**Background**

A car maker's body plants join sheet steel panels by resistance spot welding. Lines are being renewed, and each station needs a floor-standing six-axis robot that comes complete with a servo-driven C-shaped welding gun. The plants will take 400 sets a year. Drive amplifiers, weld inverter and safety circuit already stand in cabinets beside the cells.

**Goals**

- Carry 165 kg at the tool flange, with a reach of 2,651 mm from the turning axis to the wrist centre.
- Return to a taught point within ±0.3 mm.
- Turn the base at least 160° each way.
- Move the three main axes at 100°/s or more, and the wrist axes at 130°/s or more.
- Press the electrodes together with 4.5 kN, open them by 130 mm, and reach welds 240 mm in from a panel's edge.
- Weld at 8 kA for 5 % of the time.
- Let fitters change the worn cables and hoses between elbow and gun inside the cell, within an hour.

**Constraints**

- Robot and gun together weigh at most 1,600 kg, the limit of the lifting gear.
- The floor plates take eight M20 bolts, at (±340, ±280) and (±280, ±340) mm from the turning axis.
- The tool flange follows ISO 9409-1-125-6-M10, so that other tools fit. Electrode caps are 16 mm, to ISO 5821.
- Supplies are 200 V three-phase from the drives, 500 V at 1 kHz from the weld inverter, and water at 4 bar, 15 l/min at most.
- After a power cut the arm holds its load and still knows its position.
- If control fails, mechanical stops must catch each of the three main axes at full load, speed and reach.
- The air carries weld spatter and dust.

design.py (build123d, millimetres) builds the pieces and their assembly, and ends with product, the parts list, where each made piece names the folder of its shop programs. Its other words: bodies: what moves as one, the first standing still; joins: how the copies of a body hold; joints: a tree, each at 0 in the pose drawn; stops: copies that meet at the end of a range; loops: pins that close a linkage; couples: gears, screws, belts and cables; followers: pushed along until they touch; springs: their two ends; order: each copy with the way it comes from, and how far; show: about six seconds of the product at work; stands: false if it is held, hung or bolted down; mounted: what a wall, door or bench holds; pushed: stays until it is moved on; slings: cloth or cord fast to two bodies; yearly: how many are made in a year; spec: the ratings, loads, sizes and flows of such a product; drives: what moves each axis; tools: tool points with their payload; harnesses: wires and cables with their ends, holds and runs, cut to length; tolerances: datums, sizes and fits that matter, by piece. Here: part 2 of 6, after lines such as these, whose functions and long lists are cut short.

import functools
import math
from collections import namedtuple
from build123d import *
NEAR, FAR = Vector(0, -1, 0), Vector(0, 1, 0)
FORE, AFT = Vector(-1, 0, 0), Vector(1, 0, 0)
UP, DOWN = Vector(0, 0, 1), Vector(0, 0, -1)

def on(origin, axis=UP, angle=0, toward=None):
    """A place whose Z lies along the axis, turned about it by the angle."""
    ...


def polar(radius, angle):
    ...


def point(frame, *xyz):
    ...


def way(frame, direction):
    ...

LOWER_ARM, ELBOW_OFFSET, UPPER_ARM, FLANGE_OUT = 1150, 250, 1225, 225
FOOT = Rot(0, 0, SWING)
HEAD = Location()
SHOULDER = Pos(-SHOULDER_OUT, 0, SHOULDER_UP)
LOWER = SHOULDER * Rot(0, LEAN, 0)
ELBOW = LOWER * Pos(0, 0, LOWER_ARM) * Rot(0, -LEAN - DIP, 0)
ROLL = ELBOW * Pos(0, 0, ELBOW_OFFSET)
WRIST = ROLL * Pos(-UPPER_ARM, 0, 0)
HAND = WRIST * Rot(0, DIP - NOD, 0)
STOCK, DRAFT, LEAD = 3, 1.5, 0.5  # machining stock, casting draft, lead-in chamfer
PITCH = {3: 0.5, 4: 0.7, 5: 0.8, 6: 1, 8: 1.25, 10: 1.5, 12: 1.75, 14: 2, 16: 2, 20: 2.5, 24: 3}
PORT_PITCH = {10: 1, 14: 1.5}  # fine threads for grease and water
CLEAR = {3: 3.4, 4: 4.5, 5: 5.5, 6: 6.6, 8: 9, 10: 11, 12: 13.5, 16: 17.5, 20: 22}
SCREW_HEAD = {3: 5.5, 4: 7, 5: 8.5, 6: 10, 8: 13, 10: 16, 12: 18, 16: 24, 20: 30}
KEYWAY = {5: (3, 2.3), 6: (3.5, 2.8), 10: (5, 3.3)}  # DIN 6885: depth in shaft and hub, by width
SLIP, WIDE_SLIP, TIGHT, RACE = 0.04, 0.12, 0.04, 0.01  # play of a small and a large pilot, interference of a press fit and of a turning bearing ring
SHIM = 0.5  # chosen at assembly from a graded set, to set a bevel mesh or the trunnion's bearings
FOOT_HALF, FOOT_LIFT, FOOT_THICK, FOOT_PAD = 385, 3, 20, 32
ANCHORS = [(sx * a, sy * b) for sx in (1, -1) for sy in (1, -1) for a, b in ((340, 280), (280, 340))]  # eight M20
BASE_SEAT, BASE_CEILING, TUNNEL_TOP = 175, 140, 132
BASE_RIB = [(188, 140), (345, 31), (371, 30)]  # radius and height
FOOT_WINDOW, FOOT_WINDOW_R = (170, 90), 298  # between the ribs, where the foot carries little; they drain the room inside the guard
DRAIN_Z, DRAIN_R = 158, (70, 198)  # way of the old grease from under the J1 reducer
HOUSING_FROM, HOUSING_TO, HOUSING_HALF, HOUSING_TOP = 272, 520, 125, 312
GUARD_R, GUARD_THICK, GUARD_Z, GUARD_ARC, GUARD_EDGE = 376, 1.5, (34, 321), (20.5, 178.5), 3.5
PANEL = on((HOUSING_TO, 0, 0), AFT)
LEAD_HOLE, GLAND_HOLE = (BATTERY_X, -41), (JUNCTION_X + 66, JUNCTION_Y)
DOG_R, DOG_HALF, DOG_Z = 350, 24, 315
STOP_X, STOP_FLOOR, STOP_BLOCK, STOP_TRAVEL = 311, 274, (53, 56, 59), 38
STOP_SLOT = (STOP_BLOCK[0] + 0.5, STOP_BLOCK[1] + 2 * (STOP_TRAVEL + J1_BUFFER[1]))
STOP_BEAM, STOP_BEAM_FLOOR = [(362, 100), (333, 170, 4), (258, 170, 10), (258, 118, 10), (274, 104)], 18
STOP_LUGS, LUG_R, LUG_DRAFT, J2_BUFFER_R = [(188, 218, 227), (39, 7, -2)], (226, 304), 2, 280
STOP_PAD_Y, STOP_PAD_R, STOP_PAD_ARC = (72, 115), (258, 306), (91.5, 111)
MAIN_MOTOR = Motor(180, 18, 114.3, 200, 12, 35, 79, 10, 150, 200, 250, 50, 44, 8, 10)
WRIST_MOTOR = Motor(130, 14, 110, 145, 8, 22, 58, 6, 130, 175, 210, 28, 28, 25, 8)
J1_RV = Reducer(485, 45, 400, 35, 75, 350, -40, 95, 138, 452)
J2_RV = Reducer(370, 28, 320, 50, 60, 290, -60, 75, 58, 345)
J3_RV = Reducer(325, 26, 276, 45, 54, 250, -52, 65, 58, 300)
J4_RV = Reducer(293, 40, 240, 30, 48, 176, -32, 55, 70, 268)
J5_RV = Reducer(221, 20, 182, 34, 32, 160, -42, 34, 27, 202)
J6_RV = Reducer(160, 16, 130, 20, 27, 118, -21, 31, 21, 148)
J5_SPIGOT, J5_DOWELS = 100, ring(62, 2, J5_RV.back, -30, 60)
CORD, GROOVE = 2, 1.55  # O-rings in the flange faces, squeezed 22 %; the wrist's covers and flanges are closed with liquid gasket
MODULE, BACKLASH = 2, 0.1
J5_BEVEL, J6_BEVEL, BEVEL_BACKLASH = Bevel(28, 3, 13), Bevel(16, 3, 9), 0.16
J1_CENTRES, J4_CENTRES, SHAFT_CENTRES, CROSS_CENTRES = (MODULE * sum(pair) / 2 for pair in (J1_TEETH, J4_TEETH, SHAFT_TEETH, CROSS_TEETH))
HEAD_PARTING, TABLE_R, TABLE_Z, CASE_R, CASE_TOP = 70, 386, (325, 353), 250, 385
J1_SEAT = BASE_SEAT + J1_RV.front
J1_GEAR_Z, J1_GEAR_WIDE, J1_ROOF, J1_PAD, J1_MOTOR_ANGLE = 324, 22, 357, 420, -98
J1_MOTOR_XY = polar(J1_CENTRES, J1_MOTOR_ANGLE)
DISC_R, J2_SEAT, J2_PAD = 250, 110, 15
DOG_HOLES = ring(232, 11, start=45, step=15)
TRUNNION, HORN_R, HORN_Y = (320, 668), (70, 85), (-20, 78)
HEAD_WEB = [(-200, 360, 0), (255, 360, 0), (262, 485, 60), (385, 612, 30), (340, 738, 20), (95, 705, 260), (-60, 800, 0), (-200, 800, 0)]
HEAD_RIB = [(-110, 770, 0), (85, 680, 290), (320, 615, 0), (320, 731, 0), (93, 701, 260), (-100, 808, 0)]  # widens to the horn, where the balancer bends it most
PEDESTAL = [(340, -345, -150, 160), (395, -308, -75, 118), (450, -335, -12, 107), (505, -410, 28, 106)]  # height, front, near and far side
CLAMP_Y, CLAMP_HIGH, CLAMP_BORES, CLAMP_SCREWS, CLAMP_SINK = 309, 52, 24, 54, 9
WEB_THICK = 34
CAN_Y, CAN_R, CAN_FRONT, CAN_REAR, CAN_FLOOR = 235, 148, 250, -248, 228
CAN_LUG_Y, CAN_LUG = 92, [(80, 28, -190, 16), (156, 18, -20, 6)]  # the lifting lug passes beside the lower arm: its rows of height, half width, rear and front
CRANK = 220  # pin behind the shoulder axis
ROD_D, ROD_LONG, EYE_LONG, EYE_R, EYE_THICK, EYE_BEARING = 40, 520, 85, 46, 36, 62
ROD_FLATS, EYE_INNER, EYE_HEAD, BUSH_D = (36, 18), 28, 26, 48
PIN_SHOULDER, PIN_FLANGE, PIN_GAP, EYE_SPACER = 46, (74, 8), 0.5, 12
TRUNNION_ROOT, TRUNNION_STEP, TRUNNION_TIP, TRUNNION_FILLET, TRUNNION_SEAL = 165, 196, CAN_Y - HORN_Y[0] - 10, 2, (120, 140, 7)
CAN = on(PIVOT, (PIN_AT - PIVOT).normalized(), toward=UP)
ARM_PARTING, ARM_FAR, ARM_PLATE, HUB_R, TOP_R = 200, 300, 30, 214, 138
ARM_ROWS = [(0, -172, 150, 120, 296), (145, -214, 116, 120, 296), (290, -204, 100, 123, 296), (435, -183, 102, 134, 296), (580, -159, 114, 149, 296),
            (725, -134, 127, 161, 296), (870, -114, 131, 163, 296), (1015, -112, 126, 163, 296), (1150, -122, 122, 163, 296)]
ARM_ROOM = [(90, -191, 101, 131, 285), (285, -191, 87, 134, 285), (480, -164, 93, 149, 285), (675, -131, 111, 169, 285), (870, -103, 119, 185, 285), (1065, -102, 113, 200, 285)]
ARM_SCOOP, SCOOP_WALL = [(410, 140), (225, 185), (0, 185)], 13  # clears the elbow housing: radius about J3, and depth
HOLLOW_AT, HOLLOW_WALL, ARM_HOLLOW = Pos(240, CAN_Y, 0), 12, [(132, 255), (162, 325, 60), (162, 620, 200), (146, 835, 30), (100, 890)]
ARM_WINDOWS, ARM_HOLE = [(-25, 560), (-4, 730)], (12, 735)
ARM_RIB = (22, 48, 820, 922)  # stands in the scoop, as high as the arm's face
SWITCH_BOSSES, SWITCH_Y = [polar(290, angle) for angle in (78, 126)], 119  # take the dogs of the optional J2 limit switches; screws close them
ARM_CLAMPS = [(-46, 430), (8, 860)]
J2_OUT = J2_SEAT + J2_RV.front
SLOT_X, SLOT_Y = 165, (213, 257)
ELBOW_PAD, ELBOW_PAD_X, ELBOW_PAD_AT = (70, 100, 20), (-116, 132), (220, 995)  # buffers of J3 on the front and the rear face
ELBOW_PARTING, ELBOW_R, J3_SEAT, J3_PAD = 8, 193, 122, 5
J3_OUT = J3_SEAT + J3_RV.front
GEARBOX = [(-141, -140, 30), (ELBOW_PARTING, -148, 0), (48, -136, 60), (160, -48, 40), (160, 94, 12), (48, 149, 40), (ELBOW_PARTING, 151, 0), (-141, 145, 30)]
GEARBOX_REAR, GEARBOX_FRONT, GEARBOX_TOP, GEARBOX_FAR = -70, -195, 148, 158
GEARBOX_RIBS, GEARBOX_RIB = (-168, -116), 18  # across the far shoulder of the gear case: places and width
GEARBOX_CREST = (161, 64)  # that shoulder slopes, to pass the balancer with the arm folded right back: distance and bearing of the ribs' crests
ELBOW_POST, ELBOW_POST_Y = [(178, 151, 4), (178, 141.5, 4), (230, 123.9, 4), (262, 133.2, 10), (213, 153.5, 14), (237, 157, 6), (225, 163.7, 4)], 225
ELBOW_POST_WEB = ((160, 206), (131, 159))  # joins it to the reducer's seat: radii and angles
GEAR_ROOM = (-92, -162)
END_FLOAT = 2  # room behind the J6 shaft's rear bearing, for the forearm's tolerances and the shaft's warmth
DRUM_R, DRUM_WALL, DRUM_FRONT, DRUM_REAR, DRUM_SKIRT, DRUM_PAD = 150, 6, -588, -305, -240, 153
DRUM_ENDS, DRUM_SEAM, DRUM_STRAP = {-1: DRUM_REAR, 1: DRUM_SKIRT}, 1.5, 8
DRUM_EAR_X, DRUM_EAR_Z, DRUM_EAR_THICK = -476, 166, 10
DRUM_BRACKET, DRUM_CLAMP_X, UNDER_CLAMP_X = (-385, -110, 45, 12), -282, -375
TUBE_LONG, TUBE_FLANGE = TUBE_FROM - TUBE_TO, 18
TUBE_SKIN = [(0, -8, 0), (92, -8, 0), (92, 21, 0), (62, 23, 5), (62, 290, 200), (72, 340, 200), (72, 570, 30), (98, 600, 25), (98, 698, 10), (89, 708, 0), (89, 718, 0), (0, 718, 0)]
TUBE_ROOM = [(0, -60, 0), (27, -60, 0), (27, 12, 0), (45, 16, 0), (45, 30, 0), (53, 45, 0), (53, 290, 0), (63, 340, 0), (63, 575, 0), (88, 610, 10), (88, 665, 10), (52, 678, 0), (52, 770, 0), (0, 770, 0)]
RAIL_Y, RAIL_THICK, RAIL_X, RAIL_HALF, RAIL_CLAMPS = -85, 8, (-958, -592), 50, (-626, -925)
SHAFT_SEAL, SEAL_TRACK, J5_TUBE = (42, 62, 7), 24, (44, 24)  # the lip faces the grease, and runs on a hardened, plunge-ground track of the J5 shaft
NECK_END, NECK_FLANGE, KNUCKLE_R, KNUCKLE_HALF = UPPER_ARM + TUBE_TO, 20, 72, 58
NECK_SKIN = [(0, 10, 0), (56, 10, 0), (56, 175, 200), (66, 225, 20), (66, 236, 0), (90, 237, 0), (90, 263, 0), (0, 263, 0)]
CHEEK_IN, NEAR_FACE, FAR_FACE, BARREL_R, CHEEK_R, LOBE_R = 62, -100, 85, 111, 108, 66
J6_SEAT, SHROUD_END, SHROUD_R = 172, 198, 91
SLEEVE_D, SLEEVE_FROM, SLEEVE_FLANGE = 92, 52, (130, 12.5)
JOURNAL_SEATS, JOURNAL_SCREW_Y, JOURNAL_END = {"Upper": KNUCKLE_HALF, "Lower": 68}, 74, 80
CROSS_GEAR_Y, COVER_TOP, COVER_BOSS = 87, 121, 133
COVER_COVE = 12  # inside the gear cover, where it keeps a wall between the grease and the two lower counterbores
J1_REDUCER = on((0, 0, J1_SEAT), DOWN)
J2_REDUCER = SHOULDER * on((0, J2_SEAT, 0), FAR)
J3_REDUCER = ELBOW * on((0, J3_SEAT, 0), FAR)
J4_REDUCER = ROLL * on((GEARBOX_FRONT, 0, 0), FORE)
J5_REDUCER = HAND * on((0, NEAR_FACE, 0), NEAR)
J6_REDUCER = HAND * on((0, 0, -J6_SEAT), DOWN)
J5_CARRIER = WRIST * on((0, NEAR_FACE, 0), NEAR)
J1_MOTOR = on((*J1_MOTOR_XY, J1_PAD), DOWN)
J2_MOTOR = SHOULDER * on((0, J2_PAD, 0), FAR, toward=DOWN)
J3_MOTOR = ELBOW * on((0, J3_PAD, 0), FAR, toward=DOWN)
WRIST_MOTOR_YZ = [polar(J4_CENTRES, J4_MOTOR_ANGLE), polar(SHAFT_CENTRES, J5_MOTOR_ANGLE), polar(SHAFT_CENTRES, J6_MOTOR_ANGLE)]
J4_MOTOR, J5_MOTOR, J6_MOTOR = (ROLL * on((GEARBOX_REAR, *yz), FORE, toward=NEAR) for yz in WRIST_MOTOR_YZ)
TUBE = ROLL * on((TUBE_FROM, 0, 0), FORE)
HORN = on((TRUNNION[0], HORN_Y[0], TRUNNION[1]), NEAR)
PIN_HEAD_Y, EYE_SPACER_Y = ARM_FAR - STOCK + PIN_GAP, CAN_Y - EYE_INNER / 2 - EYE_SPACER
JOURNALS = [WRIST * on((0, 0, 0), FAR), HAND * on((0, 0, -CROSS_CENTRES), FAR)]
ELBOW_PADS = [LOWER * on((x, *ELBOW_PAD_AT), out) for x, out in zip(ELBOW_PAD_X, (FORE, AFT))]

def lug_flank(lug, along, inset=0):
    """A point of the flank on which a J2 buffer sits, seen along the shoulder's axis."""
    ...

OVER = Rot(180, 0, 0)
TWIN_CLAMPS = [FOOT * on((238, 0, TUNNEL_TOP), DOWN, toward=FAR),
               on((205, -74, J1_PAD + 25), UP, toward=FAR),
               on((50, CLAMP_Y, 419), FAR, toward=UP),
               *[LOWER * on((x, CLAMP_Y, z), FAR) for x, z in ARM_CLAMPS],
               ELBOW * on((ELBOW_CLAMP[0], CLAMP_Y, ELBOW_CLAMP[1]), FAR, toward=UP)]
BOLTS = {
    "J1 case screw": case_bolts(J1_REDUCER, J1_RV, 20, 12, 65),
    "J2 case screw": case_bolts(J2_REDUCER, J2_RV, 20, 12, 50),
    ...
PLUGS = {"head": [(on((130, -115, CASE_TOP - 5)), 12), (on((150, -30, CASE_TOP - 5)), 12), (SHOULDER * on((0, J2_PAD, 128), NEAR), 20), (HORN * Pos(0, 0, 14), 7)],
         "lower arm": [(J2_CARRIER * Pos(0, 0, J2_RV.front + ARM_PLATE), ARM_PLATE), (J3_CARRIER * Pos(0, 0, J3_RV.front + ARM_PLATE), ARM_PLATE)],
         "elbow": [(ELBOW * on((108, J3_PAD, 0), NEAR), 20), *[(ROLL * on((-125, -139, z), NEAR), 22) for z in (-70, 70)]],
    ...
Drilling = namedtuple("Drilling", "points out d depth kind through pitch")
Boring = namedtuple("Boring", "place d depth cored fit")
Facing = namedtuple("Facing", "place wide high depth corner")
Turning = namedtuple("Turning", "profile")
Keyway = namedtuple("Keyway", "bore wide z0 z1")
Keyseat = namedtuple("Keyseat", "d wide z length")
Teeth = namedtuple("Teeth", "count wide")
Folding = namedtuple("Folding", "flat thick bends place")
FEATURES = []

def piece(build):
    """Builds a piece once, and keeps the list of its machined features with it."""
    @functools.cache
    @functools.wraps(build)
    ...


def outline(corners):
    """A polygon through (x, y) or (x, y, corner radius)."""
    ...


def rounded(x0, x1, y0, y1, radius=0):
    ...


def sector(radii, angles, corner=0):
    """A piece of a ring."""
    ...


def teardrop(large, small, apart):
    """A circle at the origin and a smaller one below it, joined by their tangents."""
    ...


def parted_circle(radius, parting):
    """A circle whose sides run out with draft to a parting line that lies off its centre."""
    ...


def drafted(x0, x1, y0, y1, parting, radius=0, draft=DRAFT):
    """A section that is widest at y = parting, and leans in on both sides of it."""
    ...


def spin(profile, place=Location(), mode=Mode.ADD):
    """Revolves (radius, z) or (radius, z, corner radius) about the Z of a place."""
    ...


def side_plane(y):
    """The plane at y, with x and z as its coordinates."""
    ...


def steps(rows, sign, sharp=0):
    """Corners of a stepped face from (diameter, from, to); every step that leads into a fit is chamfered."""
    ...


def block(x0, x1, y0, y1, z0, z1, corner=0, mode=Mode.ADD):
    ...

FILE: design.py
def boss(place, d, long, mode=Mode.ADD):
    with Locations(place):
        Cylinder(d / 2, long, align=(Align.CENTER, Align.CENTER, Align.MIN), mode=mode)


def drill(points, out, d, depth, kind="drill", through=True, pitch=0):
    """Holes into the face that looks along out: drilled, reamed, tapped, or sunk with a flat floor."""
    pitch = pitch or (PITCH[d] if kind == "tap" else 0)
    FEATURES.append(Drilling([Vector(p) for p in points], Vector(out), d, depth, kind, through, pitch))
    core, end = d - pitch, depth + 3 * pitch
    wall = [(0, STOCK), (d / 2, STOCK), (d / 2, -depth)]
    if through or kind == "sink":
        wall += [(0, -depth)]
    else:
        wall += [(core / 2, -depth), (core / 2, -end)] * (kind == "tap") + [(0, -end - 0.18 * core)]
    tool = Solid.revolve((Plane.XZ * outline(wall)).face(), 360, Axis.Z)
    with Locations(*[on(p, Vector(out)) for p in points]):
        add(tool, mode=Mode.SUBTRACT)


def seen_from(frame, name, down):
    """The points of a screwed joint, that far below the heads, and its axis, in a piece's frame."""
    bolts = BOLTS[name]
    local = frame.inverse() * bolts.frame
    return [point(local, Vector(p) - bolts.out * down) for p in bolts.points], way(local, bolts.out)


def thread_depth(bolts):
    return math.ceil(bolts.length - bolts.grip + 2 * PITCH[bolts.size])


def clearance(frame, name, start=0, depth=None, sink=0):
    """Clearance holes of a screwed joint, with counterbores if the heads are sunk."""
    bolts = BOLTS[name]
    if sink:
        drill(*seen_from(frame, name, -sink), math.ceil(SCREW_HEAD[bolts.size] + 1), sink, "sink")
    drill(*seen_from(frame, name, start), CLEAR[bolts.size], depth or bolts.grip - start)


def tapped(frame, *names, through=0):
    """Tapped holes of screwed joints: blind, or through a wall of that thickness."""
    for name in names:
        bolts = BOLTS[name]
        drill(*seen_from(frame, name, bolts.grip), bolts.size, through or thread_depth(bolts), "tap", bool(through))


def dowel_holes(spots, y, out, d, depth, through=False):
    drill([(x, y, z) for x, z in spots], out, d, depth, "ream", through)


def grease_ports(frame, ports, spot_faced=True):
    for place, wall in ports:
        local = frame.inverse() * place
        if spot_faced:
            drill([point(local, 0, 0, 6)], way(local, UP), 18, 6, "sink")
        drill([local.position], way(local, UP), 10, wall, "tap", pitch=PORT_PITCH[10])


def blind_ports(frame, places, size=10):
    for place in places:
        local = frame.inverse() * place
        drill([local.position], way(local, UP), size, 10, "tap", False, PORT_PITCH[size])


def bore(place, d, depth, cored=0, fit=False):
    """A round machined pocket whose floor lies at the place; cored is the width that is already free. A fit has a lead-in."""
    FEATURES.append(Boring(place, d, depth, cored, fit))
    mouth = [(d / 2, depth - LEAD), (d / 2 + LEAD, depth)] if fit else [(d / 2, depth)]
    spin([(0, 0), (d / 2, 0), *mouth, (0, depth)], place, Mode.SUBTRACT)


def faced(place, wide, high, depth=8, corner=25):
    """A machined flat."""
    FEATURES.append(Facing(place, wide, high, depth, corner))
    extrude(place * rounded(-wide / 2, wide / 2, -high / 2, high / 2, corner), depth, mode=Mode.SUBTRACT)


def motor_seat(frame, place, motor, depth, cored):
    bore(frame.inverse() * place * on((0, 0, depth), DOWN), motor.pilot, depth, cored, fit=True)


def keyway(bore_d, wide, z0, z1):
    FEATURES.append(Keyway(bore_d, wide, z0, z1))
    block(0, bore_d / 2 + KEYWAY[wide][1], -wide / 2, wide / 2, z0, z1, mode=Mode.SUBTRACT)


def key_place(d, wide, z):
    """The middle of a keyseat's floor on a shaft along Z."""
    return on((d / 2 - KEYWAY[wide][0], 0, z), AFT, toward=UP)


def slot(long, wide):
    with BuildSketch() as sketch:
        SlotOverall(long, wide)
    return sketch.sketch


def keyseat(d, wide, z, length):
    FEATURES.append(Keyseat(d, wide, z, length))
    extrude(key_place(d, wide, z) * slot(length, wide), wide, mode=Mode.SUBTRACT)


def half_tooth(teeth, module, backlash, radius):
    """Half the angle, in degrees, that a 20 degree involute tooth takes up at a radius."""
    pitch_r, pressure = module * teeth / 2, math.radians(20)
    there = math.acos(min(1, pitch_r * math.cos(pressure) / radius))
    return math.degrees((math.pi * module / 2 - backlash) / (2 * pitch_r) + math.tan(pressure) - pressure - math.tan(there) + there)


def tip_d(teeth):
    return MODULE * (teeth + 2)


def spur_gear(teeth, wide, outside, inside):
    """A spur gear with its hub; the teeth rise from z = 0, and one stands on +X."""
    blank = steps(outside, 1, tip_d(teeth)) + steps(inside, -1)[::-1]
    FEATURES.extend([Turning(blank), Teeth(teeth, wide)])
    radii = [MODULE * (teeth / 2 + h) for h in (-1.25, -0.55, 0.25, 1)]
    spin([(radii[0] - 1 if r == radii[-1] else r, z) for r, z in blank])
    flanks = [[[polar(r, k * 360 / teeth + side * half_tooth(teeth, MODULE, BACKLASH, r)) for r in radii] for side in (-1, 1)] for k in range(teeth + 1)]
    edges = []
    for k, ((rise, fall), (following, _)) in enumerate(zip(flanks, flanks[1:])):
        edges += [Edge.make_line(*rise[:2]), Edge.make_three_point_arc(*rise[1:]), Edge.make_three_point_arc(rise[3], polar(radii[3], k * 360 / teeth), fall[3]),
                  Edge.make_three_point_arc(*fall[:0:-1]), Edge.make_line(fall[1], fall[0]), Edge.make_line(fall[0], following[0])]
    extrude(Face(Wire(edges), [Wire.make_circle(radii[0] - 2)]), wide, dir=UP)


def cone_distance(bevel):
    return bevel.module * bevel.teeth / math.sqrt(2)


def bevel_point(bevel, high, side=0, share=1):
    """A point of a mitre gear whose apex is the origin: above the pitch cone, to the side, and by its share of the cone distance."""
    return Vector((cone_distance(bevel) + high) / math.sqrt(2), side, (cone_distance(bevel) - high) / math.sqrt(2)) * share


def bevel_flank(bevel, count):
    """One flank of a gap on the back cone, from root to tip, as height and half width."""
    teeth, flank = bevel.teeth * math.sqrt(2), []
    for k in range(count):
        r = cone_distance(bevel) + bevel.module * (-1.3 + 2.5 * k / (count - 1))
        x, y = polar(r, 180 / teeth - half_tooth(teeth, bevel.module, BEVEL_BACKLASH, r))
        flank.append((x - cone_distance(bevel), y))
    return flank


def bevel_blank(bevel):
    """The toothed end of a mitre gear's profile: toe, face cone and heel."""
    toe = 1 - bevel.face / cone_distance(bevel)
    small, large = bevel_point(bevel, bevel.module, share=toe), bevel_point(bevel, bevel.module)
    return [(round(small.X, 1), round(small.Z, 1)), (round(large.X, 1), round(large.Z, 1))]


def bevel_teeth(bevel):
    """Cuts the gaps of a straight mitre gear; a tooth stands on +X."""
    FEATURES.append(bevel)
    flank = bevel_flank(bevel, 8)
    section = [(h, -w) for h, w in flank[::-1]] + flank
    toe, heel = ([bevel_point(bevel, h, w, share) for h, w in section] for share in (0.55, 1.3))
    sides = [[toe[k - 1], toe[k], heel[k], heel[k - 1]] for k in range(len(section))]
    gap = Solid(Shell([Face(Wire.make_polygon(corners)) for corners in [toe, heel] + sides])).fix()
    with Locations(*[Rot(0, 0, (k + 0.5) * 360 / bevel.teeth) for k in range(bevel.teeth)]):
        add(gap, mode=Mode.SUBTRACT)


def bend_allowance(thick):
    """The flat length of a square bend whose inner radius is the thickness."""
    return math.pi / 2 * 1.38 * thick


def bend_gain(thick):
    """How much nearer than the outside corner the middle of that bend lies, in the flat."""
    return 2 * thick - bend_allowance(thick) / 2


def folded(flat, thick, bends, place=Location()):
    """Sheet metal from its flat. Each square bend, outermost first: (way to its flange, distance of its line, 1 up or -1 down)."""
    FEATURES.append(Folding(flat, thick, bends, place))
    sheet, zone = Solid.extrude(flat.face(), UP * thick), bend_allowance(thick)
    for toward, distance, up in bends:
        start, end = (Plane(toward * (distance + s * zone / 2), z_dir=toward) for s in (-1, 1))
        body, tabs = sheet.split(start, Keep.BOTTOM), sheet.split(end, Keep.TOP)
        flange = Compound(tabs if isinstance(tabs, list) else [tabs]).translate(toward * -zone)
        hinge = Axis(start.origin + UP * (2 * thick if up > 0 else -thick), toward.cross(UP) * up)
        edges = flange.faces().filter_by(end).group_by(Axis((0, 0, 0), toward))[0]
        sheet = body.fuse(*[Solid.revolve(edge, 90, hinge) for edge in edges], *flange.rotate(hinge, 90).solids())
    add(place * sheet)


def pierced(shape, holes):
    """An outline with round holes (x, y, diameter)."""
    with BuildSketch() as sketch:
        add(shape)
        for x, y, d in holes:
            with Locations((x, y)):
                Circle(d / 2, mode=Mode.SUBTRACT)
    return sketch.sketch


# ======== Castings: the skin as it leaves the sand, the room that the cores leave, and the machining

def stop_slot(stock=0):
    x, y = (size / 2 - stock for size in STOP_SLOT)
    return rounded(STOP_X - x, STOP_X + x, -y, y, 10)


@functools.cache
def base_skin():
    floor = Plane.XY.offset(FOOT_LIFT)
    with BuildPart() as skin:
        quarter = [(FOOT_HALF + 4, -130, 200), (FOOT_HALF + 4, 130, 200), (FOOT_HALF - 22, 205, 80), (FOOT_HALF + 4, 305, 60), (305, FOOT_HALF + 4, 60), (205, FOOT_HALF - 22, 80)]
        plan = [(*polar(math.hypot(x, y), math.degrees(math.atan2(y, x)) + a), r) for a in range(0, 360, 90) for x, y, r in quarter]
        extrude(floor * outline(plan), FOOT_THICK - FOOT_LIFT, taper=5)
        for a, b in zip(ANCHORS[::2], ANCHORS[1::2]):
            middle = (Vector(*a) + Vector(*b)) / 2
            extrude(on(middle + UP * 10, toward=Vector(*a) - middle) * slot(145, 60), FOOT_PAD + STOCK - 10, taper=8)
            extrude(on(middle + UP * FOOT_LIFT, DOWN, toward=Vector(*a) - middle) * slot(145, 60), FOOT_LIFT + STOCK, taper=8)
        spin([(0, 10), (240, 10), (240, FOOT_THICK - 1), (212, FOOT_THICK + 4, 14), (196, BASE_SEAT + 9), (0, BASE_SEAT + 9)])
        extrude(floor * rounded(150, 300, -94, 94), TUNNEL_TOP + 21, taper=DRAFT)
        extrude(floor * rounded(HOUSING_FROM - 6, HOUSING_TO + 8, -HOUSING_HALF - 2, HOUSING_HALF + 2, 14), HOUSING_TOP + STOCK - FOOT_LIFT, taper=1)
        split(bisect_by=Plane.YZ.offset(HOUSING_TO + STOCK), keep=Keep.BOTTOM)
        spin([(GUARD_R - 10, 10), (GUARD_R + 7, 10), (GUARD_R + 6, FOOT_PAD - 1, 2), (GUARD_R - 8, FOOT_PAD - 1, 2)])
        for angle in range(45, 360, 90):  # ribs to the feet
            loft([Rot(0, 0, angle) * on((r, 0, 0), AFT) * outline([(-15, 8), (15, 8), (10, high, 6), (-10, high, 6)]) for r, high in BASE_RIB], ruled=True)
        for angle in (90, 180, 270):
            extrude(on((*polar(FOOT_WINDOW_R, angle), FOOT_THICK), DOWN, 90 - angle) * slot(*FOOT_WINDOW), FOOT_THICK, taper=3, mode=Mode.SUBTRACT)
        for angles in ((17, 27), (-27, -17), (172, 188)):  # posts for the guard
            extrude(Plane.XY.offset(10) * sector((GUARD_R - 22, GUARD_R), angles, 4), HOUSING_TOP - 12)
        beam = outline(STOP_BEAM + [(x, -y, *r) for x, y, *r in STOP_BEAM[::-1]])
        extrude(Plane.XY.offset(HOUSING_TOP + STOCK) * beam, STOP_FLOOR - STOP_BEAM_FLOOR - HOUSING_TOP - STOCK)
        extrude(Plane.XY.offset(HOUSING_TOP + STOCK) * stop_slot(STOCK), STOP_FLOOR - HOUSING_TOP, taper=2, mode=Mode.SUBTRACT)
    return skin.part


@functools.cache
def base_room():
    floor = Plane.XY.offset(FOOT_LIFT)
    with BuildPart() as room:
        spin([(0, FOOT_LIFT), (200, FOOT_LIFT), (186, BASE_CEILING - STOCK, 14), (52, BASE_CEILING - STOCK), (52, BASE_SEAT + STOCK), (171, BASE_SEAT + STOCK), (172, BASE_SEAT + 9), (168, BASE_SEAT + 35), (0, BASE_SEAT + 35)])
        extrude(floor * rounded(150, 300, -80, 80), TUNNEL_TOP - STOCK - FOOT_LIFT, taper=DRAFT)
        extrude(floor * rounded(HOUSING_FROM + 6, HOUSING_TO - 14, -HOUSING_HALF + 9, HOUSING_HALF - 9, 12), HOUSING_TOP - 24, taper=1)
        extrude(PANEL * Pos(0, 0, -30) * rounded(-88, 88, 52, 268, 12), 50)
        block(HOUSING_FROM, STOP_BEAM[0][0], -HOUSING_HALF, HOUSING_HALF, STOP_FLOOR - STOP_BEAM_FLOOR, HOUSING_TOP, mode=Mode.SUBTRACT)
    return room.part


@piece
def make_base():
    with BuildPart() as base:
        add(base_skin())
        add(base_room(), mode=Mode.SUBTRACT)
        bore(on((0, 0, BASE_CEILING), DOWN), 330, STOCK + 1, 104)
        faced(on((238, 0, TUNNEL_TOP), DOWN), 130, 144, STOCK + 1)
        bore(on((0, 0, BASE_SEAT + 6)), 410, STOCK + 1, 340)
        bore(on((0, 0, BASE_SEAT)), J1_RV.carrier, 6, 104, fit=True)
        bore(on((0, 0, BASE_CEILING + GROOVE), DOWN), 115.5, GROOVE, 104)
        bore(on((0, 0, BASE_SEAT), DOWN), 110, BASE_SEAT - BASE_CEILING - GROOVE, 104, fit=True)
        for a, b in zip(ANCHORS[::2], ANCHORS[1::2]):
            for z, out in ((0, DOWN), (FOOT_PAD, UP)):
                faced(on(((a[0] + b[0]) / 2, (a[1] + b[1]) / 2, z), out), 150, 150, STOCK + 1)
        faced(on((391, 0, HOUSING_TOP)), 300, 370, STOCK + 1)
        extrude(Plane.XY.offset(STOP_FLOOR) * stop_slot(), HOUSING_TOP - STOP_FLOOR, mode=Mode.SUBTRACT)
        faced(PANEL * Pos(0, HOUSING_TOP / 2, 0), 290, 350, STOCK + 1)
        drill([(x, y, FOOT_PAD) for x, y in ANCHORS], UP, CLEAR[20], FOOT_PAD)
        drill([(*LEAD_HOLE, HOUSING_TOP)], UP, 25, 22)
        drill([(0, -DRAIN_R[0], BASE_SEAT)], UP, 16, BASE_SEAT - DRAIN_Z + 4, through=False)
        drill([(0, -DRAIN_R[1], DRAIN_Z)], NEAR, 9, DRAIN_R[1] - DRAIN_R[0] - 4, through=False)
        blind_ports(FOOT, [PLUGS["base"][0][0]])
        clearance(FOOT, "J1 output screw")
        tapped(FOOT, "Cable tube screw", "Earth screw", "Twin clamp screw A", "Panel screw", *[f"Guard screw {k}" for k in "ABCD"])
        tapped(FOOT, "Shelf screw", through=22)
        tapped(FOOT, "Stop buffer screw")
    return base.part


def head_slab(plan, z0, z1, edge=0):
    """A level slab of the turning head, with draft on top and below."""
    with BuildPart() as slab:
        extrude(Plane.XY.offset(z0) * plan, z1 - z0)
        if edge:
            fillet(slab.faces().sort_by(Axis.Z)[-1].edges(), edge)
        extrude(Plane((500, 0, 0), x_dir=UP, z_dir=FORE) * drafted(z0, z1, -450, 450, HEAD_PARTING, draft=1.1), 1000, mode=Mode.INTERSECT)
    return slab.part


@functools.cache
def head_skin():
    parting, axis = side_plane(HEAD_PARTING), SHOULDER * on((0, 0, 0), FAR)
    with BuildPart() as skin:
        add(head_slab(parted_circle(TABLE_R, HEAD_PARTING), *TABLE_Z, 10))
        add(head_slab(outline([(-250, -290), (-300, -275, 20), (-412, -90, 380), (-416, HEAD_PARTING), (-362, 200, 20), (-300, 215), (-248, HEAD_PARTING)]), TABLE_Z[0] + 1, TABLE_Z[1] - 7))  # lip at the front of the table
        add(head_slab(parted_circle(CASE_R, HEAD_PARTING), J1_SEAT - 10, CASE_TOP, 20))
        split(bisect_by=Plane.XY.offset(J1_SEAT - STOCK))
        add(head_slab(drafted(J1_MOTOR_XY[0] - 106, J1_MOTOR_XY[0] + 106, -264, 100, HEAD_PARTING, 22), 335, J1_PAD + 8))
        add(head_slab(drafted(180, 230, -146, 84, HEAD_PARTING, 8), 336, J1_PAD + 31))
        add(head_slab(drafted(32, 68, 50, CLAMP_Y + STOCK, HEAD_PARTING), 334, 486))
        loft([Plane.XY.offset(z) * drafted(x0, -100, y0, y1, HEAD_PARTING, 30) for z, x0, y0, y1 in PEDESTAL])
        spin([(0, 12), (146, 12), (152, -2, 4), (174, -2, 10), (184, 26, 8), (203, 32, 14), (212, HEAD_PARTING), (DISC_R + 2, HEAD_PARTING), (DISC_R, J2_SEAT + STOCK), (0, J2_SEAT + STOCK)], axis)
        for lug in STOP_LUGS:
            shape = outline([lug_flank(lug, LUG_R[0]), (*lug_flank(lug, LUG_R[1]), 3), (*polar(LUG_R[1] - 4, lug[1]), 12), polar(LUG_R[0], lug[2])])
            extrude(SHOULDER * (parting * shape), HEAD_PARTING - J2_SEAT + 1, taper=LUG_DRAFT)
        block(-DOG_R, 10 - CASE_R, -DOG_HALF, DOG_HALF, DOG_Z, TABLE_Z[0] + 10, 4)  # dog of the J1 stop
        extrude(parting * outline(HEAD_WEB), WEB_THICK, taper=3)
        extrude(parting * outline(HEAD_RIB), 68, taper=3)
        spin([(0, HORN_Y[0] - HORN_Y[1] - STOCK), (HORN_R[1] - 1, HORN_Y[0] - HORN_Y[1] - STOCK), (HORN_R[1], HORN_Y[0] - HEAD_PARTING), (HORN_R[1] - 2, -48, 20), (HORN_R[0], STOCK), (0, STOCK)], HORN)
    return skin.part


@functools.cache
def head_room():
    with BuildPart() as room:
        loft([Plane.XY.offset(z) * rounded(x0 + 16, -116, y0 + 22, y1 - 16, 16) for z, x0, y0, y1 in [(330, *PEDESTAL[0][1:])] + PEDESTAL[1:3]])
        boss(Location(), 2 * CASE_R - 8, CASE_TOP, Mode.SUBTRACT)
        spin([(CASE_R - 4, 240), (TABLE_R - 16, 240), (TABLE_R - 16, TABLE_Z[1] - 17, 6), (CASE_R - 4, TABLE_Z[1] - 17, 8)])
        spin([(0, 240), (197, 240), (197, 309), (230, 315, 8), (230, CASE_TOP - 17, 14), (104, CASE_TOP - 17, 6), (98, J1_ROOF), (79, J1_ROOF), (79, J1_ROOF + 15), (58, J1_ROOF + 15), (58, 540, 50), (0, 540)])
        block(-96, 100, -62, 30, 396, 440, 12)
        boss(Pos(*J1_MOTOR_XY, J1_GEAR_Z - 8), 80, 125)
        spin([(0, 350), (58, 350), (72, 380), (72, J1_PAD - 18, 8), (0, J1_PAD - 18)], Pos(*J1_MOTOR_XY))
        spin([(0, -20), (30, -20), (33, 12), (33, 47), (46, 47), (50, 35, 4), (82, 35, 4), (86, 47), (114, 47), (118, 35, 4), (157, 35, 6), (157, J2_SEAT + STOCK), (153, 145), (0, 145)], SHOULDER * on((0, 0, 0), FAR))
        spin([(0, -130), (57, -130), (59, -101), (59, -55), (45, -50), (45, STOCK), (43, 30), (0, 30)], HORN)
        block(-TABLE_R, 10 - CASE_R, -DOG_HALF, DOG_HALF, DOG_Z, TABLE_Z[1], mode=Mode.SUBTRACT)  # the dog runs on as a rib, from the gear case to the rim
    return room.part


@piece
def make_turning_head():
    with BuildPart() as head:
        add(head_skin())
        add(head_room(), mode=Mode.SUBTRACT)
        bore(J1_REDUCER, 540, STOCK + 1, 394)
        bore(J1_REDUCER * Pos(0, 0, -38), J1_RV.pilot, 38, 394, fit=True)
        bore(on((0, 0, J1_ROOF + 18), DOWN), 165 + SLIP, 18, 116, fit=True)
        bore(on((0, 0, J1_ROOF + 33), DOWN), 130, 15, 116, fit=True)
        faced(on((J1_MOTOR_XY[0], J1_MOTOR_XY[1] - 15, J1_PAD)), 250, 230, 9)
        motor_seat(HEAD, J1_MOTOR, MAIN_MOTOR, 6, 80)
        faced(TWIN_CLAMPS[1] * Pos(-18, 0, 0), 176, 70, 7)
        bore(J2_REDUCER, 520, 10, 314)
        bore(J2_REDUCER * Pos(0, 0, -53), J2_RV.pilot, 53, 314, fit=True)
        bore(J2_MOTOR * OVER, 286, STOCK + 1, 66)
        motor_seat(HEAD, J2_MOTOR, MAIN_MOTOR, 6, 66)
        bore(J2_MOTOR * on((0, 0, 22), DOWN), 72, 16, 66, fit=True)
        far_face = HORN * on((0, 0, HORN_Y[0] - HORN_Y[1]), DOWN)
        for face, d, depth, cored in ((HORN, 100, 37 + SHIM, 90), (far_face, TRUNNION_SEAL[1], 40, 118)):
            bore(face, d + 60, STOCK + 1, cored)
            bore(face * Pos(0, 0, -depth), d, depth, cored, fit=True)
        faced(TWIN_CLAMPS[2] * Pos(20, 0, 0), 178, 100, STOCK + 1)
        drill([point(SHOULDER * on((0, J2_SEAT, 0), NEAR), p) for p in DOG_HOLES], FAR, 11, J2_SEAT - HEAD_PARTING)
        tapped(HEAD, "J1 case screw", "J1 motor screw", "J2 case screw", "J2 motor screw", "Horn cap screw", "Twin clamp screw B", "Twin clamp screw C")
        tapped(HEAD, "Shoulder buffer screw A", "Shoulder buffer screw B", "Saddle screw")
        grease_ports(HEAD, PLUGS["head"][:3])
    return head.part


ARM_TOP = on((0, 0, LOWER_ARM), FAR)


def balancer_hollow(body, wall=0):
    rows = [(r + wall, z + math.copysign(wall / 2, z - LOWER_ARM / 2), *corner) for r, z, *corner in ARM_HOLLOW]
    spin([(0, rows[0][1]), *rows, (0, rows[-1][1])], HOLLOW_AT, Mode.SUBTRACT)
    fillet(body.edges(Select.NEW), 6)


@functools.cache
def lower_arm_skin():
    with BuildPart() as skin:
        loft([Plane.XY.offset(z) * drafted(*sides, ARM_PARTING, 20) for z, *sides in ARM_ROWS])
        balancer_hollow(skin)
        spin([(0, ARM_SCOOP[0][1]), *ARM_SCOOP], ARM_TOP, Mode.SUBTRACT)
        extrude(side_plane(ARM_ROWS[-1][3] + 1) * rounded(*ARM_RIB, 6), -26, taper=-8)
        for x, z in SWITCH_BOSSES:
            spin([(0, -10), (17, -10), (15, STOCK), (0, STOCK)], on((x, SWITCH_Y, z), NEAR))
        spin([(0, 116), (HUB_R - 3, 116, 6), (HUB_R, ARM_PARTING), (HUB_R - 42, ARM_FAR, 14), (0, ARM_FAR)], on((0, 0, 0), FAR))
        spin([(0, J3_OUT - 9), (TOP_R - 1, J3_OUT - 9), (TOP_R, ARM_PARTING), (TOP_R - 4, ARM_FAR, 10), (0, ARM_FAR)], ARM_TOP)
        lug = side_plane(ARM_PARTING) * outline([(160, -115), (CRANK + 60, 0, 42), (160, 115)])
        extrude(lug, 22, taper=DRAFT)
        extrude(lug, ARM_PARTING - ARM_FAR - 1, taper=DRAFT)
        loft([side_plane(y) * outline([(-150 + e, 232 + e, 8), (8 - e, 244 + e, 8), (-22 - e, top + 14, 8), (-160 + e, top, 8)]) for y, e, top in ((142, 0, 440), (STOP_PAD_Y[1], 6, 335))])  # foot of the stop pad
        extrude(side_plane(STOP_PAD_Y[1] + 10) * sector(STOP_PAD_R, STOP_PAD_ARC, 4), STOP_PAD_Y[1] + 10 - STOP_PAD_Y[0], taper=LUG_DRAFT)
        for x, z in ARM_CLAMPS:
            extrude(side_plane(ARM_FAR - 10) * rounded(x - 72, x + 72, z - 24, z + 24, 10), ARM_FAR - 10 - CLAMP_Y - STOCK, taper=8)
        for pad in ELBOW_PADS:
            extrude(LOWER.inverse() * pad * rounded(-ELBOW_PAD[0] / 2, ELBOW_PAD[0] / 2, -ELBOW_PAD[1] / 2, ELBOW_PAD[1] / 2, 6), -12)
        spin([(0, 100), (198, 100), (192, J2_OUT - 9, 8), (142, J2_OUT - 9), (141, J2_OUT - STOCK), (0, J2_OUT - STOCK)], on((0, 0, 0), FAR), Mode.SUBTRACT)
        spin([(0, J2_OUT + ARM_PLATE + STOCK), (149, J2_OUT + ARM_PLATE + STOCK, 10), (154, ARM_FAR + 2), (0, ARM_FAR + 2)], on((0, 0, 0), FAR), Mode.SUBTRACT)
        spin([(0, J3_OUT + ARM_PLATE + STOCK), (114, J3_OUT + ARM_PLATE + STOCK, 4), (119, ARM_FAR + 2), (0, ARM_FAR + 2)], ARM_TOP, Mode.SUBTRACT)
    return skin.part


@functools.cache
def lower_arm_room():
    with BuildPart() as room:
        loft([Plane.XY.offset(z) * rounded(*sides, 12) for z, *sides in ARM_ROOM])
        balancer_hollow(room, HOLLOW_WALL)
        spin([(0, 100), (211, 100), (206, ARM_PARTING - 6, 10), (168, ARM_PARTING - 2, 10), (170, ARM_FAR), (0, ARM_FAR)], on((0, 0, 0), FAR), Mode.SUBTRACT)
        boss(ARM_TOP, 2 * TOP_R - 12, ARM_FAR, Mode.SUBTRACT)
        spin([(0, ARM_SCOOP[0][1]), *ARM_SCOOP], ARM_TOP * Pos(0, 0, SCOOP_WALL), Mode.SUBTRACT)  # the core follows the scoop
        for x, z in ARM_WINDOWS:
            extrude(on((x, 270, z), FAR, toward=UP) * slot(120, 76), 60, taper=3)
        spin([(0, 0), (30, 0), (25, 70), (0, 70)], on((ARM_HOLE[0], 195, ARM_HOLE[1]), NEAR))
        block(SLOT_X, CRANK + 60, *SLOT_Y, -165, 165)
    return room.part


@piece
def make_lower_arm():
    with BuildPart() as arm:
        add(lower_arm_skin())
        add(lower_arm_room(), mode=Mode.SUBTRACT)
        for z, y, unit, seat, rim in ((0, J2_OUT, J2_RV, 262, 330), (LOWER_ARM, J3_OUT, J3_RV, 216, 280)):
            bore(on((0, y - 6, z), NEAR), rim, STOCK + 1)
            bore(on((0, y, z), NEAR), unit.carrier, 6, fit=True)
            bore(on((0, y + ARM_PLATE, z), FAR), seat, STOCK + 1)
        for x, z in ARM_CLAMPS:
            faced(on((x, CLAMP_Y, z), FAR), 180, 70, STOCK + 1)
        bore(on((CRANK, ARM_FAR - STOCK, 0), FAR), 80, STOCK + 2)
        bore(on((CRANK, 180, 0), FAR), ROD_D, ARM_FAR - STOCK - 180, fit=True)
        bore(on((CRANK, EYE_SPACER_Y, 0), FAR), PIN_SHOULDER, ARM_FAR - STOCK - EYE_SPACER_Y, ROD_D - 1, fit=True)
        clearance(LOWER, "J2 output screw")
        clearance(LOWER, "J3 output screw")
        tapped(LOWER, "Crank pin screw", "Twin clamp screw D", "Twin clamp screw E")
        for x, z in SWITCH_BOSSES:
            bore(on((x, SWITCH_Y, z), NEAR), 34, STOCK + 2)
        tapped(LOWER, "Elbow pad screw A", "Elbow pad screw B", "Switch boss screw", through=20)
        grease_ports(LOWER, PLUGS["lower arm"])
    return arm.part


GEAR_AXIS = on((0, 0, ELBOW_OFFSET), AFT)


@functools.cache
def elbow_skin():
    with BuildPart() as skin:
        extrude(GEAR_AXIS * Pos(0, 0, GEARBOX_FRONT - STOCK) * outline(GEARBOX), GEARBOX_REAR - GEARBOX_FRONT + 2 * STOCK)
        spin([(0, J3_PAD - STOCK), (ELBOW_R - 6, J3_PAD - STOCK), (ELBOW_R, ELBOW_PARTING), (ELBOW_R - 3, 70, 14), (172, 84, 10), (169, J3_SEAT + STOCK), (0, J3_SEAT + STOCK)], on((0, 0, 0), FAR))
        extrude(side_plane(ELBOW_PARTING) * outline([(-190, 0), (-120, 0), (-120, 130), (-194, 130)]), -36, taper=3)  # gusset under the gear case
        spin([(0, GEARBOX_FRONT - STOCK), (146, GEARBOX_FRONT - STOCK), (146, -160), (132, -146), (0, -146)], GEAR_AXIS)  # seat of the J4 reducer
        extrude(side_plane(ELBOW_POST_Y) * outline([(*polar(r, angle), corner) for r, angle, corner in ELBOW_POST]), ELBOW_POST_Y - ELBOW_PARTING, taper=-1.1)
        extrude(side_plane(J3_SEAT - 2) * sector(*ELBOW_POST_WEB, 4), J3_SEAT - 2 - ELBOW_PARTING, taper=-DRAFT)
        for x in GEARBOX_RIBS:
            extrude(side_plane(ELBOW_PARTING) * rounded(x - GEARBOX_RIB / 2 - 3, x + GEARBOX_RIB / 2 + 3, ELBOW_OFFSET + 90, ELBOW_OFFSET + GEARBOX_TOP + 2, 6), -136, taper=1.2)
        crest = Vector(0, *polar(*GEARBOX_CREST))
        split(bisect_by=Plane(GEAR_AXIS.position + crest, z_dir=-crest))
        for side in (AFT, DOWN):  # datum flats
            split(bisect_by=Plane(side * (ELBOW_R - 4), z_dir=-side))
    return skin.part


@functools.cache
def elbow_room():
    with BuildPart() as room:
        extrude(GEAR_AXIS * Pos(0, 0, GEAR_ROOM[1]) * outline([(-123, -122, 24), (-12, -124, 30), (30, -92, 60), (136, -30, 30), (141, 30, 60), (136, 88, 24), (58, 126, 30), (-123, 126, 24)]), GEAR_ROOM[0] - GEAR_ROOM[1])
        boss(GEAR_AXIS * Pos(0, 0, GEARBOX_FRONT - 40), J4_RV.pilot - 2 * STOCK, 80)
        for y, z in WRIST_MOTOR_YZ:
            boss(GEAR_AXIS * Pos(y, z, GEAR_ROOM[0] - 10), WRIST_MOTOR.pilot - 14, 60)
        spin([(0, -30), (30, -30), (33, 2), (33, 38), (52, 38, 4), (60, 22, 6), (174, 22, 12), (172, 60, 8), (150, 72, 8), (135, 76), (135, J3_SEAT + STOCK), (131, 156), (0, 156)], on((0, 0, 0), FAR))
        extrude(side_plane(38) * sector((114, ELBOW_R), (150, 210), 4), 20, mode=Mode.SUBTRACT)  # metal for the screws of the motor shield
        for x, z, _ in BOLTS["J3 motor screw"].points:  # bosses for the motor's screws
            spin([(0, 18), (17, 18), (14, 38, 4), (0, 38)], on((x, 0, z), FAR), Mode.SUBTRACT)
    return room.part


@piece
def make_elbow_housing():
    j3, j3_motor, j4 = (ELBOW.inverse() * place for place in (J3_REDUCER, J3_MOTOR, J4_REDUCER))
    with BuildPart() as housing:
        add(elbow_skin())
        add(elbow_room(), mode=Mode.SUBTRACT)
        bore(j3, 342, STOCK + 1, 270)
        bore(j3 * Pos(0, 0, -48), J3_RV.pilot, 48, 270, fit=True)
        faced(on((-24, J3_PAD, 0), NEAR), 320, 196, STOCK + 1)
        motor_seat(ELBOW, J3_MOTOR, MAIN_MOTOR, 6, 66)
        bore(j3_motor * on((0, 0, 22), DOWN), 72, 16, 66, fit=True)
        faced(j4 * Pos(0, -3), 370, 306, 3 * STOCK)  # ends above the stop post
        bore(j4 * Pos(0, 0, -34), J4_RV.pilot, 34, J4_RV.pilot - 2 * STOCK, fit=True)
        bore(on((GEAR_ROOM[0] + 10 + END_FLOAT, 0, ELBOW_OFFSET), FORE), 35, 10 + END_FLOAT, fit=True)
        bore(on((GEAR_ROOM[0] + 11 + END_FLOAT, 0, ELBOW_OFFSET), FORE), 29, 1)
        for motor in (J4_MOTOR, J5_MOTOR, J6_MOTOR):
            faced(ELBOW.inverse() * motor * OVER, 134, 134, STOCK + 1)
            motor_seat(ELBOW, motor, WRIST_MOTOR, 7, WRIST_MOTOR.pilot - 14)
        faced(on((-132, 0, ELBOW_OFFSET + GEARBOX_TOP)), 190, 150, STOCK + 1)
        faced(on((-132, GEARBOX_FAR, ELBOW_OFFSET + 30), FAR), 190, 156, STOCK)
        tapped(ELBOW, "J3 case screw", "J3 motor screw", "J4 case screw", "Shield screw", "Drum bracket screw", "Elbow bracket screw")
        tapped(ELBOW, "J4 motor screw", "J5 motor screw", "J6 motor screw")
        grease_ports(ELBOW, PLUGS["elbow"])
    return housing.part

@functools.cache
def arm_tube_skin():
    with BuildPart() as skin:
        spin(TUBE_SKIN)
    return skin.part


@functools.cache
def arm_tube_room():
    with BuildPart() as room:
        spin(TUBE_ROOM)
        block(-100, -60, -64, 64, 570, 690, mode=Mode.SUBTRACT)  # metal under the cable rail
    return room.part


@piece
def make_arm_tube():
    with BuildPart() as tube:
        add(arm_tube_skin())
        add(arm_tube_room(), mode=Mode.SUBTRACT)
        bore(on((0, 0, -5), DOWN), 200, STOCK + 1, 54)
        bore(OVER, J4_RV.carrier, 5, 54, fit=True)
        bore(on((0, 0, SHAFT_SEAL[2]), DOWN), *SHAFT_SEAL[1:], 54, fit=True)
        spin([(68, TUBE_FLANGE), (100, TUBE_FLANGE), (100, TUBE_FLANGE + 10), (68, TUBE_FLANGE + 10)], mode=Mode.SUBTRACT)  # seat of the screw heads
        bore(Pos(0, 0, TUBE_LONG), 190, STOCK + 1, 104)
        bore(Pos(0, 0, TUBE_LONG - 14), SLEEVE_FLANGE[0], 14, 104, fit=True)
        faced(TUBE.inverse() * ROLL * on((-905, RAIL_Y, 0), NEAR), 190, 110, 14)
        clearance(TUBE, "J4 output screw")
        tapped(TUBE, "Wrist screw", "Rail screw")
    return tube.part


@functools.cache
def wrist_body_skin():
    with BuildPart() as skin:
        spin(NECK_SKIN, on((0, 0, 0), AFT))
        boss(on((0, -KNUCKLE_HALF - STOCK, 0), FAR), 2 * KNUCKLE_R, 2 * (KNUCKLE_HALF + STOCK))
    return skin.part


@functools.cache
def wrist_body_room():
    with BuildPart() as room:
        spin([(0, 15), (47, 15), (47, 50), (43, 54), (43, 96), (48, 102), (48, 175), (54, 222), (43, 230), (43, 300), (0, 300)], on((0, 0, 0), AFT))
        spin([(0, -95), (47, -95), (47, -53), (48, -50), (48, 32, 10), (25, 32), (25, 95), (0, 95)], on((0, 0, 0), FAR))
    return room.part


@piece
def make_wrist_body():
    neck = on((0, 0, 0), AFT)
    with BuildPart() as body:
        add(wrist_body_skin())
        add(wrist_body_room(), mode=Mode.SUBTRACT)
        bore(neck * Pos(0, 0, NECK_END), 190, STOCK + 1, 86)
        bore(neck * Pos(0, 0, 48), SLEEVE_D, NECK_END - 48, 86, fit=True)
        seat = NECK_END - NECK_FLANGE
        spin([(68, seat), (100, seat), (100, seat - 10), (68, seat - 10)], neck, Mode.SUBTRACT)  # seat of the screw heads
        bore(on((0, -KNUCKLE_HALF, 0), NEAR), 156, STOCK + 2, 94)
        bore(on((0, 4 - KNUCKLE_HALF, 0), NEAR), J5_SPIGOT, 4, 94, fit=True)
        drill([point(WRIST.inverse() * J5_CARRIER, at) for at in J5_DOWELS], NEAR, 12, 12, "ream", False)
        bore(on((0, KNUCKLE_HALF, 0), FAR), 156, STOCK + 2, 50)
        bore(on((0, 28, 0), FAR), 56, KNUCKLE_HALF - 28, 50, fit=True)
        clearance(WRIST, "Wrist screw")
        tapped(WRIST, "J5 output screw", "Upper journal screw", "Sleeve screw")
        grease_ports(WRIST, PLUGS["upper arm"], False)
    return body.part


@functools.cache
def yoke_skin():
    with BuildPart() as skin:
        extrude(side_plane(-CHEEK_IN) * teardrop(BARREL_R, 78, 86), -CHEEK_IN - NEAR_FACE + STOCK)
        fillet(skin.faces().sort_by(Axis.Y)[-1].edges(), 7)
        extrude(side_plane(FAR_FACE + STOCK) * teardrop(CHEEK_R, LOBE_R, CROSS_CENTRES), FAR_FACE + STOCK - CHEEK_IN)
        extrude(side_plane(FAR_FACE - 2) * outline([(-36, 95), (0, CHEEK_R + 40, 14), (36, 95)]), 19)  # pointer for the zero of J5
        spin([(0, 88), (30, 88), (SHROUD_R + 1, 126, 30), (SHROUD_R - 1, SHROUD_END + STOCK), (0, SHROUD_END + STOCK)], OVER)
        boss(on((0, -CHEEK_IN - 5, -CROSS_CENTRES - 1), FAR), 72, 2 * CHEEK_IN + 10)
        for x, z, _ in BOLTS["Lower journal screw"].points:
            boss(on((x, 42, z - CROSS_CENTRES), FAR), 16, 25)
    return skin.part


@functools.cache
def yoke_room():
    with BuildPart() as room:
        boss(on((0, -CHEEK_IN + 2, 0), NEAR), J5_RV.pilot - 2 * STOCK, 75)
        boss(on((0, CHEEK_IN - 2, 0), FAR), 100, 55)
        spin([(0, -42), (29, -42, 14), (29, 31), (25, 31), (25, 115), (0, 115)], on((0, 0, -CROSS_CENTRES), FAR))
        spin([(0, 112), (27, 112), (30, 142), (62, 142), (62, J6_SEAT + STOCK), (78, J6_SEAT + STOCK), (78, 235), (0, 235)], OVER)
    return room.part


@piece
def make_yoke():
    j5, j6, lower = (HAND.inverse() * place for place in (J5_REDUCER, J6_REDUCER, JOURNALS[1]))
    with BuildPart() as yoke:
        add(yoke_skin())
        add(yoke_room(), mode=Mode.SUBTRACT)
        faced(on((0, NEAR_FACE, -27), NEAR), 250, 300, STOCK + 1)
        bore(j5 * Pos(0, 0, -43), J5_RV.pilot, 43, 140, fit=True)
        faced(on((0, FAR_FACE, -38), FAR), 240, 300, 11)
        bore(on((0, CHEEK_IN + 2, 0), FAR), 110, FAR_FACE - CHEEK_IN - 2, 100, fit=True)
        seat = JOURNAL_SEATS["Lower"]
        bore(lower * Pos(0, 0, seat), 81, FAR_FACE - seat, 50)
        bore(lower * Pos(0, 0, 28), 56, seat - 28, 50, fit=True)
        bore(on((0, 0, -SHROUD_END), DOWN), 196, STOCK + 1, 156)
        bore(j6, J6_RV.flange + 2, SHROUD_END - J6_SEAT, 124)
        bore(j6 * Pos(0, 0, -24), J6_RV.pilot, 24, 124, fit=True)
        tapped(HAND, "J5 case screw", "J6 case screw", "Lower journal screw", "Gear cover screw", "Carrier screw")
        grease_ports(HAND, PLUGS["hand"][3:], False)
    return yoke.part


@functools.cache
def gear_cover_skin():
    with BuildPart() as skin:
        extrude(side_plane(FAR_FACE - STOCK) * teardrop(CHEEK_R, LOBE_R, CROSS_CENTRES), FAR_FACE - STOCK - COVER_TOP, taper=DRAFT)
        fillet(skin.faces().sort_by(Axis.Y)[-1].edges(), 7)
        spin([(0, COVER_TOP - 5), (85, COVER_TOP - 5), (82, COVER_BOSS + 1, 8), (0, COVER_BOSS + 1)], on((0, 0, 0), FAR))
    return skin.part


@functools.cache
def gear_cover_room():
    with BuildPart() as room:
        extrude(side_plane(FAR_FACE - STOCK) * teardrop(83, 50, CROSS_CENTRES), -30, taper=DRAFT)
        fillet(room.faces().sort_by(Axis.Y)[-1].edges(), COVER_COVE)
        spin([(0, 100), (76, 100), (73, COVER_BOSS - 9, 6), (0, COVER_BOSS - 9)], on((0, 0, 0), FAR))
    return room.part


@piece
def make_gear_cover():
    with BuildPart() as cover:
        add(gear_cover_skin())
        add(gear_cover_room(), mode=Mode.SUBTRACT)
        faced(on((0, FAR_FACE, -38), NEAR), 240, 310, STOCK + 1)
        clearance(HAND, "Gear cover screw", sink=COVER_TOP - FAR_FACE - 24)
        grease_ports(HAND, PLUGS["hand"][1:3])
    return cover.part


TRUNNION_AXIS = on((0, 0, 0), NEAR)
TRUNNION_SEATS = [(65, TRUNNION_STEP, TRUNNION_TIP), (90, TRUNNION_ROOT, TRUNNION_STEP), (TRUNNION_SEAL[0], TRUNNION_ROOT - 10, TRUNNION_ROOT)]  # two bearings and the seal


@functools.cache
def can_skin():
    with BuildPart() as skin:
        spin([(0, CAN_REAR - STOCK), (CAN_R, CAN_REAR - STOCK), (CAN_R, -62), (CAN_R + 6, -52), (CAN_R + 6, 52), (CAN_R, 62), (CAN_R, CAN_FRONT - 6, 24), (46, CAN_FRONT + 2, 6), (40, CAN_FRONT + 23), (0, CAN_FRONT + 23)])
        spin([(0, 120), (88, 120), (63, 153), (63, TRUNNION_ROOT + STOCK), (48, TRUNNION_ROOT + STOCK + 1), (48, TRUNNION_STEP + STOCK), (36, TRUNNION_STEP + STOCK + 1), (36, TRUNNION_TIP + STOCK), (0, TRUNNION_TIP + STOCK)], TRUNNION_AXIS)
        loft([on((x, CAN_LUG_Y, 0), AFT) * rounded(-w, w, z0, z1, 6) for x, w, z0, z1 in CAN_LUG])
        split(bisect_by=side_plane(CAN_R + 3))  # datum flat
    return skin.part


@functools.cache
def can_room():
    with BuildPart() as room:
        spin([(0, CAN_REAR - 60), (131, CAN_REAR - 60), (131, CAN_REAR + 24), (CAN_R - 9, CAN_REAR + 36), (CAN_R - 9, -70), (CAN_R - 14, -55), (CAN_R - 14, 55), (CAN_R - 9, 70),
              (CAN_R - 9, CAN_FLOOR, 10), (21, CAN_FLOOR), (21, CAN_FRONT + 60), (0, CAN_FRONT + 60)])
        boss(TRUNNION_AXIS * Pos(0, 0, 110), 26, 170)
    return room.part


@piece
def make_balancer_can():
    with BuildPart() as can:
        add(can_skin())
        add(can_room(), mode=Mode.SUBTRACT)
        bore(on((0, 0, CAN_REAR), DOWN), 306, STOCK + 1, 262)
        bore(on((0, 0, CAN_REAR + 6), DOWN), 266, 6, 262, fit=True)
        bore(Pos(0, 0, CAN_FRONT + 20), 90, STOCK + 1, 42)
        bore(Pos(0, 0, CAN_FLOOR - 1), BUSH_D, CAN_FRONT + 21 - CAN_FLOOR, 42, fit=True)
        bore(TRUNNION_AXIS * Pos(0, 0, TRUNNION_TIP), 90, STOCK + 1, 26)
        for d, z0, z1 in TRUNNION_SEATS:
            spin([(d / 2, z0, TRUNNION_FILLET), (70, z0), (70, z1), (d / 2 - LEAD, z1), (d / 2, z1 - LEAD)], TRUNNION_AXIS, Mode.SUBTRACT)
        tapped(CAN, "Can cap screw", "Trunnion screw")
    return can.part


DRUM_AXIS = on((0, 0, 0), AFT)


@functools.cache
def drum_skin(side):
    with BuildPart() as skin:
        spin([(0, DRUM_FRONT), (DRUM_R + 5, DRUM_FRONT), (DRUM_R + 5, DRUM_FRONT + 36, 4), (DRUM_R, DRUM_FRONT + 42, 4), (DRUM_R, DRUM_ENDS[side]), (0, DRUM_ENDS[side])], DRUM_AXIS)
        split(bisect_by=Plane((0, 0, 0), z_dir=FAR * side))
        extrude(on((DRUM_EAR_X, 0, DRUM_EAR_Z - 20), FAR * side, toward=UP) * slot(64, 24), DRUM_EAR_THICK, taper=3)  # ear that screws the halves together
    return skin.part


@functools.cache
def drum_room(side):
    with BuildPart() as room:
        boss(DRUM_AXIS * Pos(0, 0, DRUM_FRONT), 2 * (DRUM_R - DRUM_WALL), DRUM_ENDS[side] - DRUM_FRONT)
        extrude(side_plane(26) * outline([(-410, 147), (-386, 132), (-326, 132), (-322, 147)]), 52, mode=Mode.SUBTRACT)  # metal for the screws of bracket and strap
        block(UNDER_CLAMP_X - 92, UNDER_CLAMP_X + 92, -58, 58, -DRUM_R, 15 - DRUM_R, mode=Mode.SUBTRACT)
        if side > 0:
            block(DRUM_REAR, DRUM_SKIRT, -10, 60, -160, 160)  # the far half runs on as a skirt
        block(DRUM_CLAMP_X - 40, DRUM_REAR + 10, -50, 50, 100, 160, 6)
        split(bisect_by=Plane((0, 0, 0), z_dir=FAR * side))
    return room.part
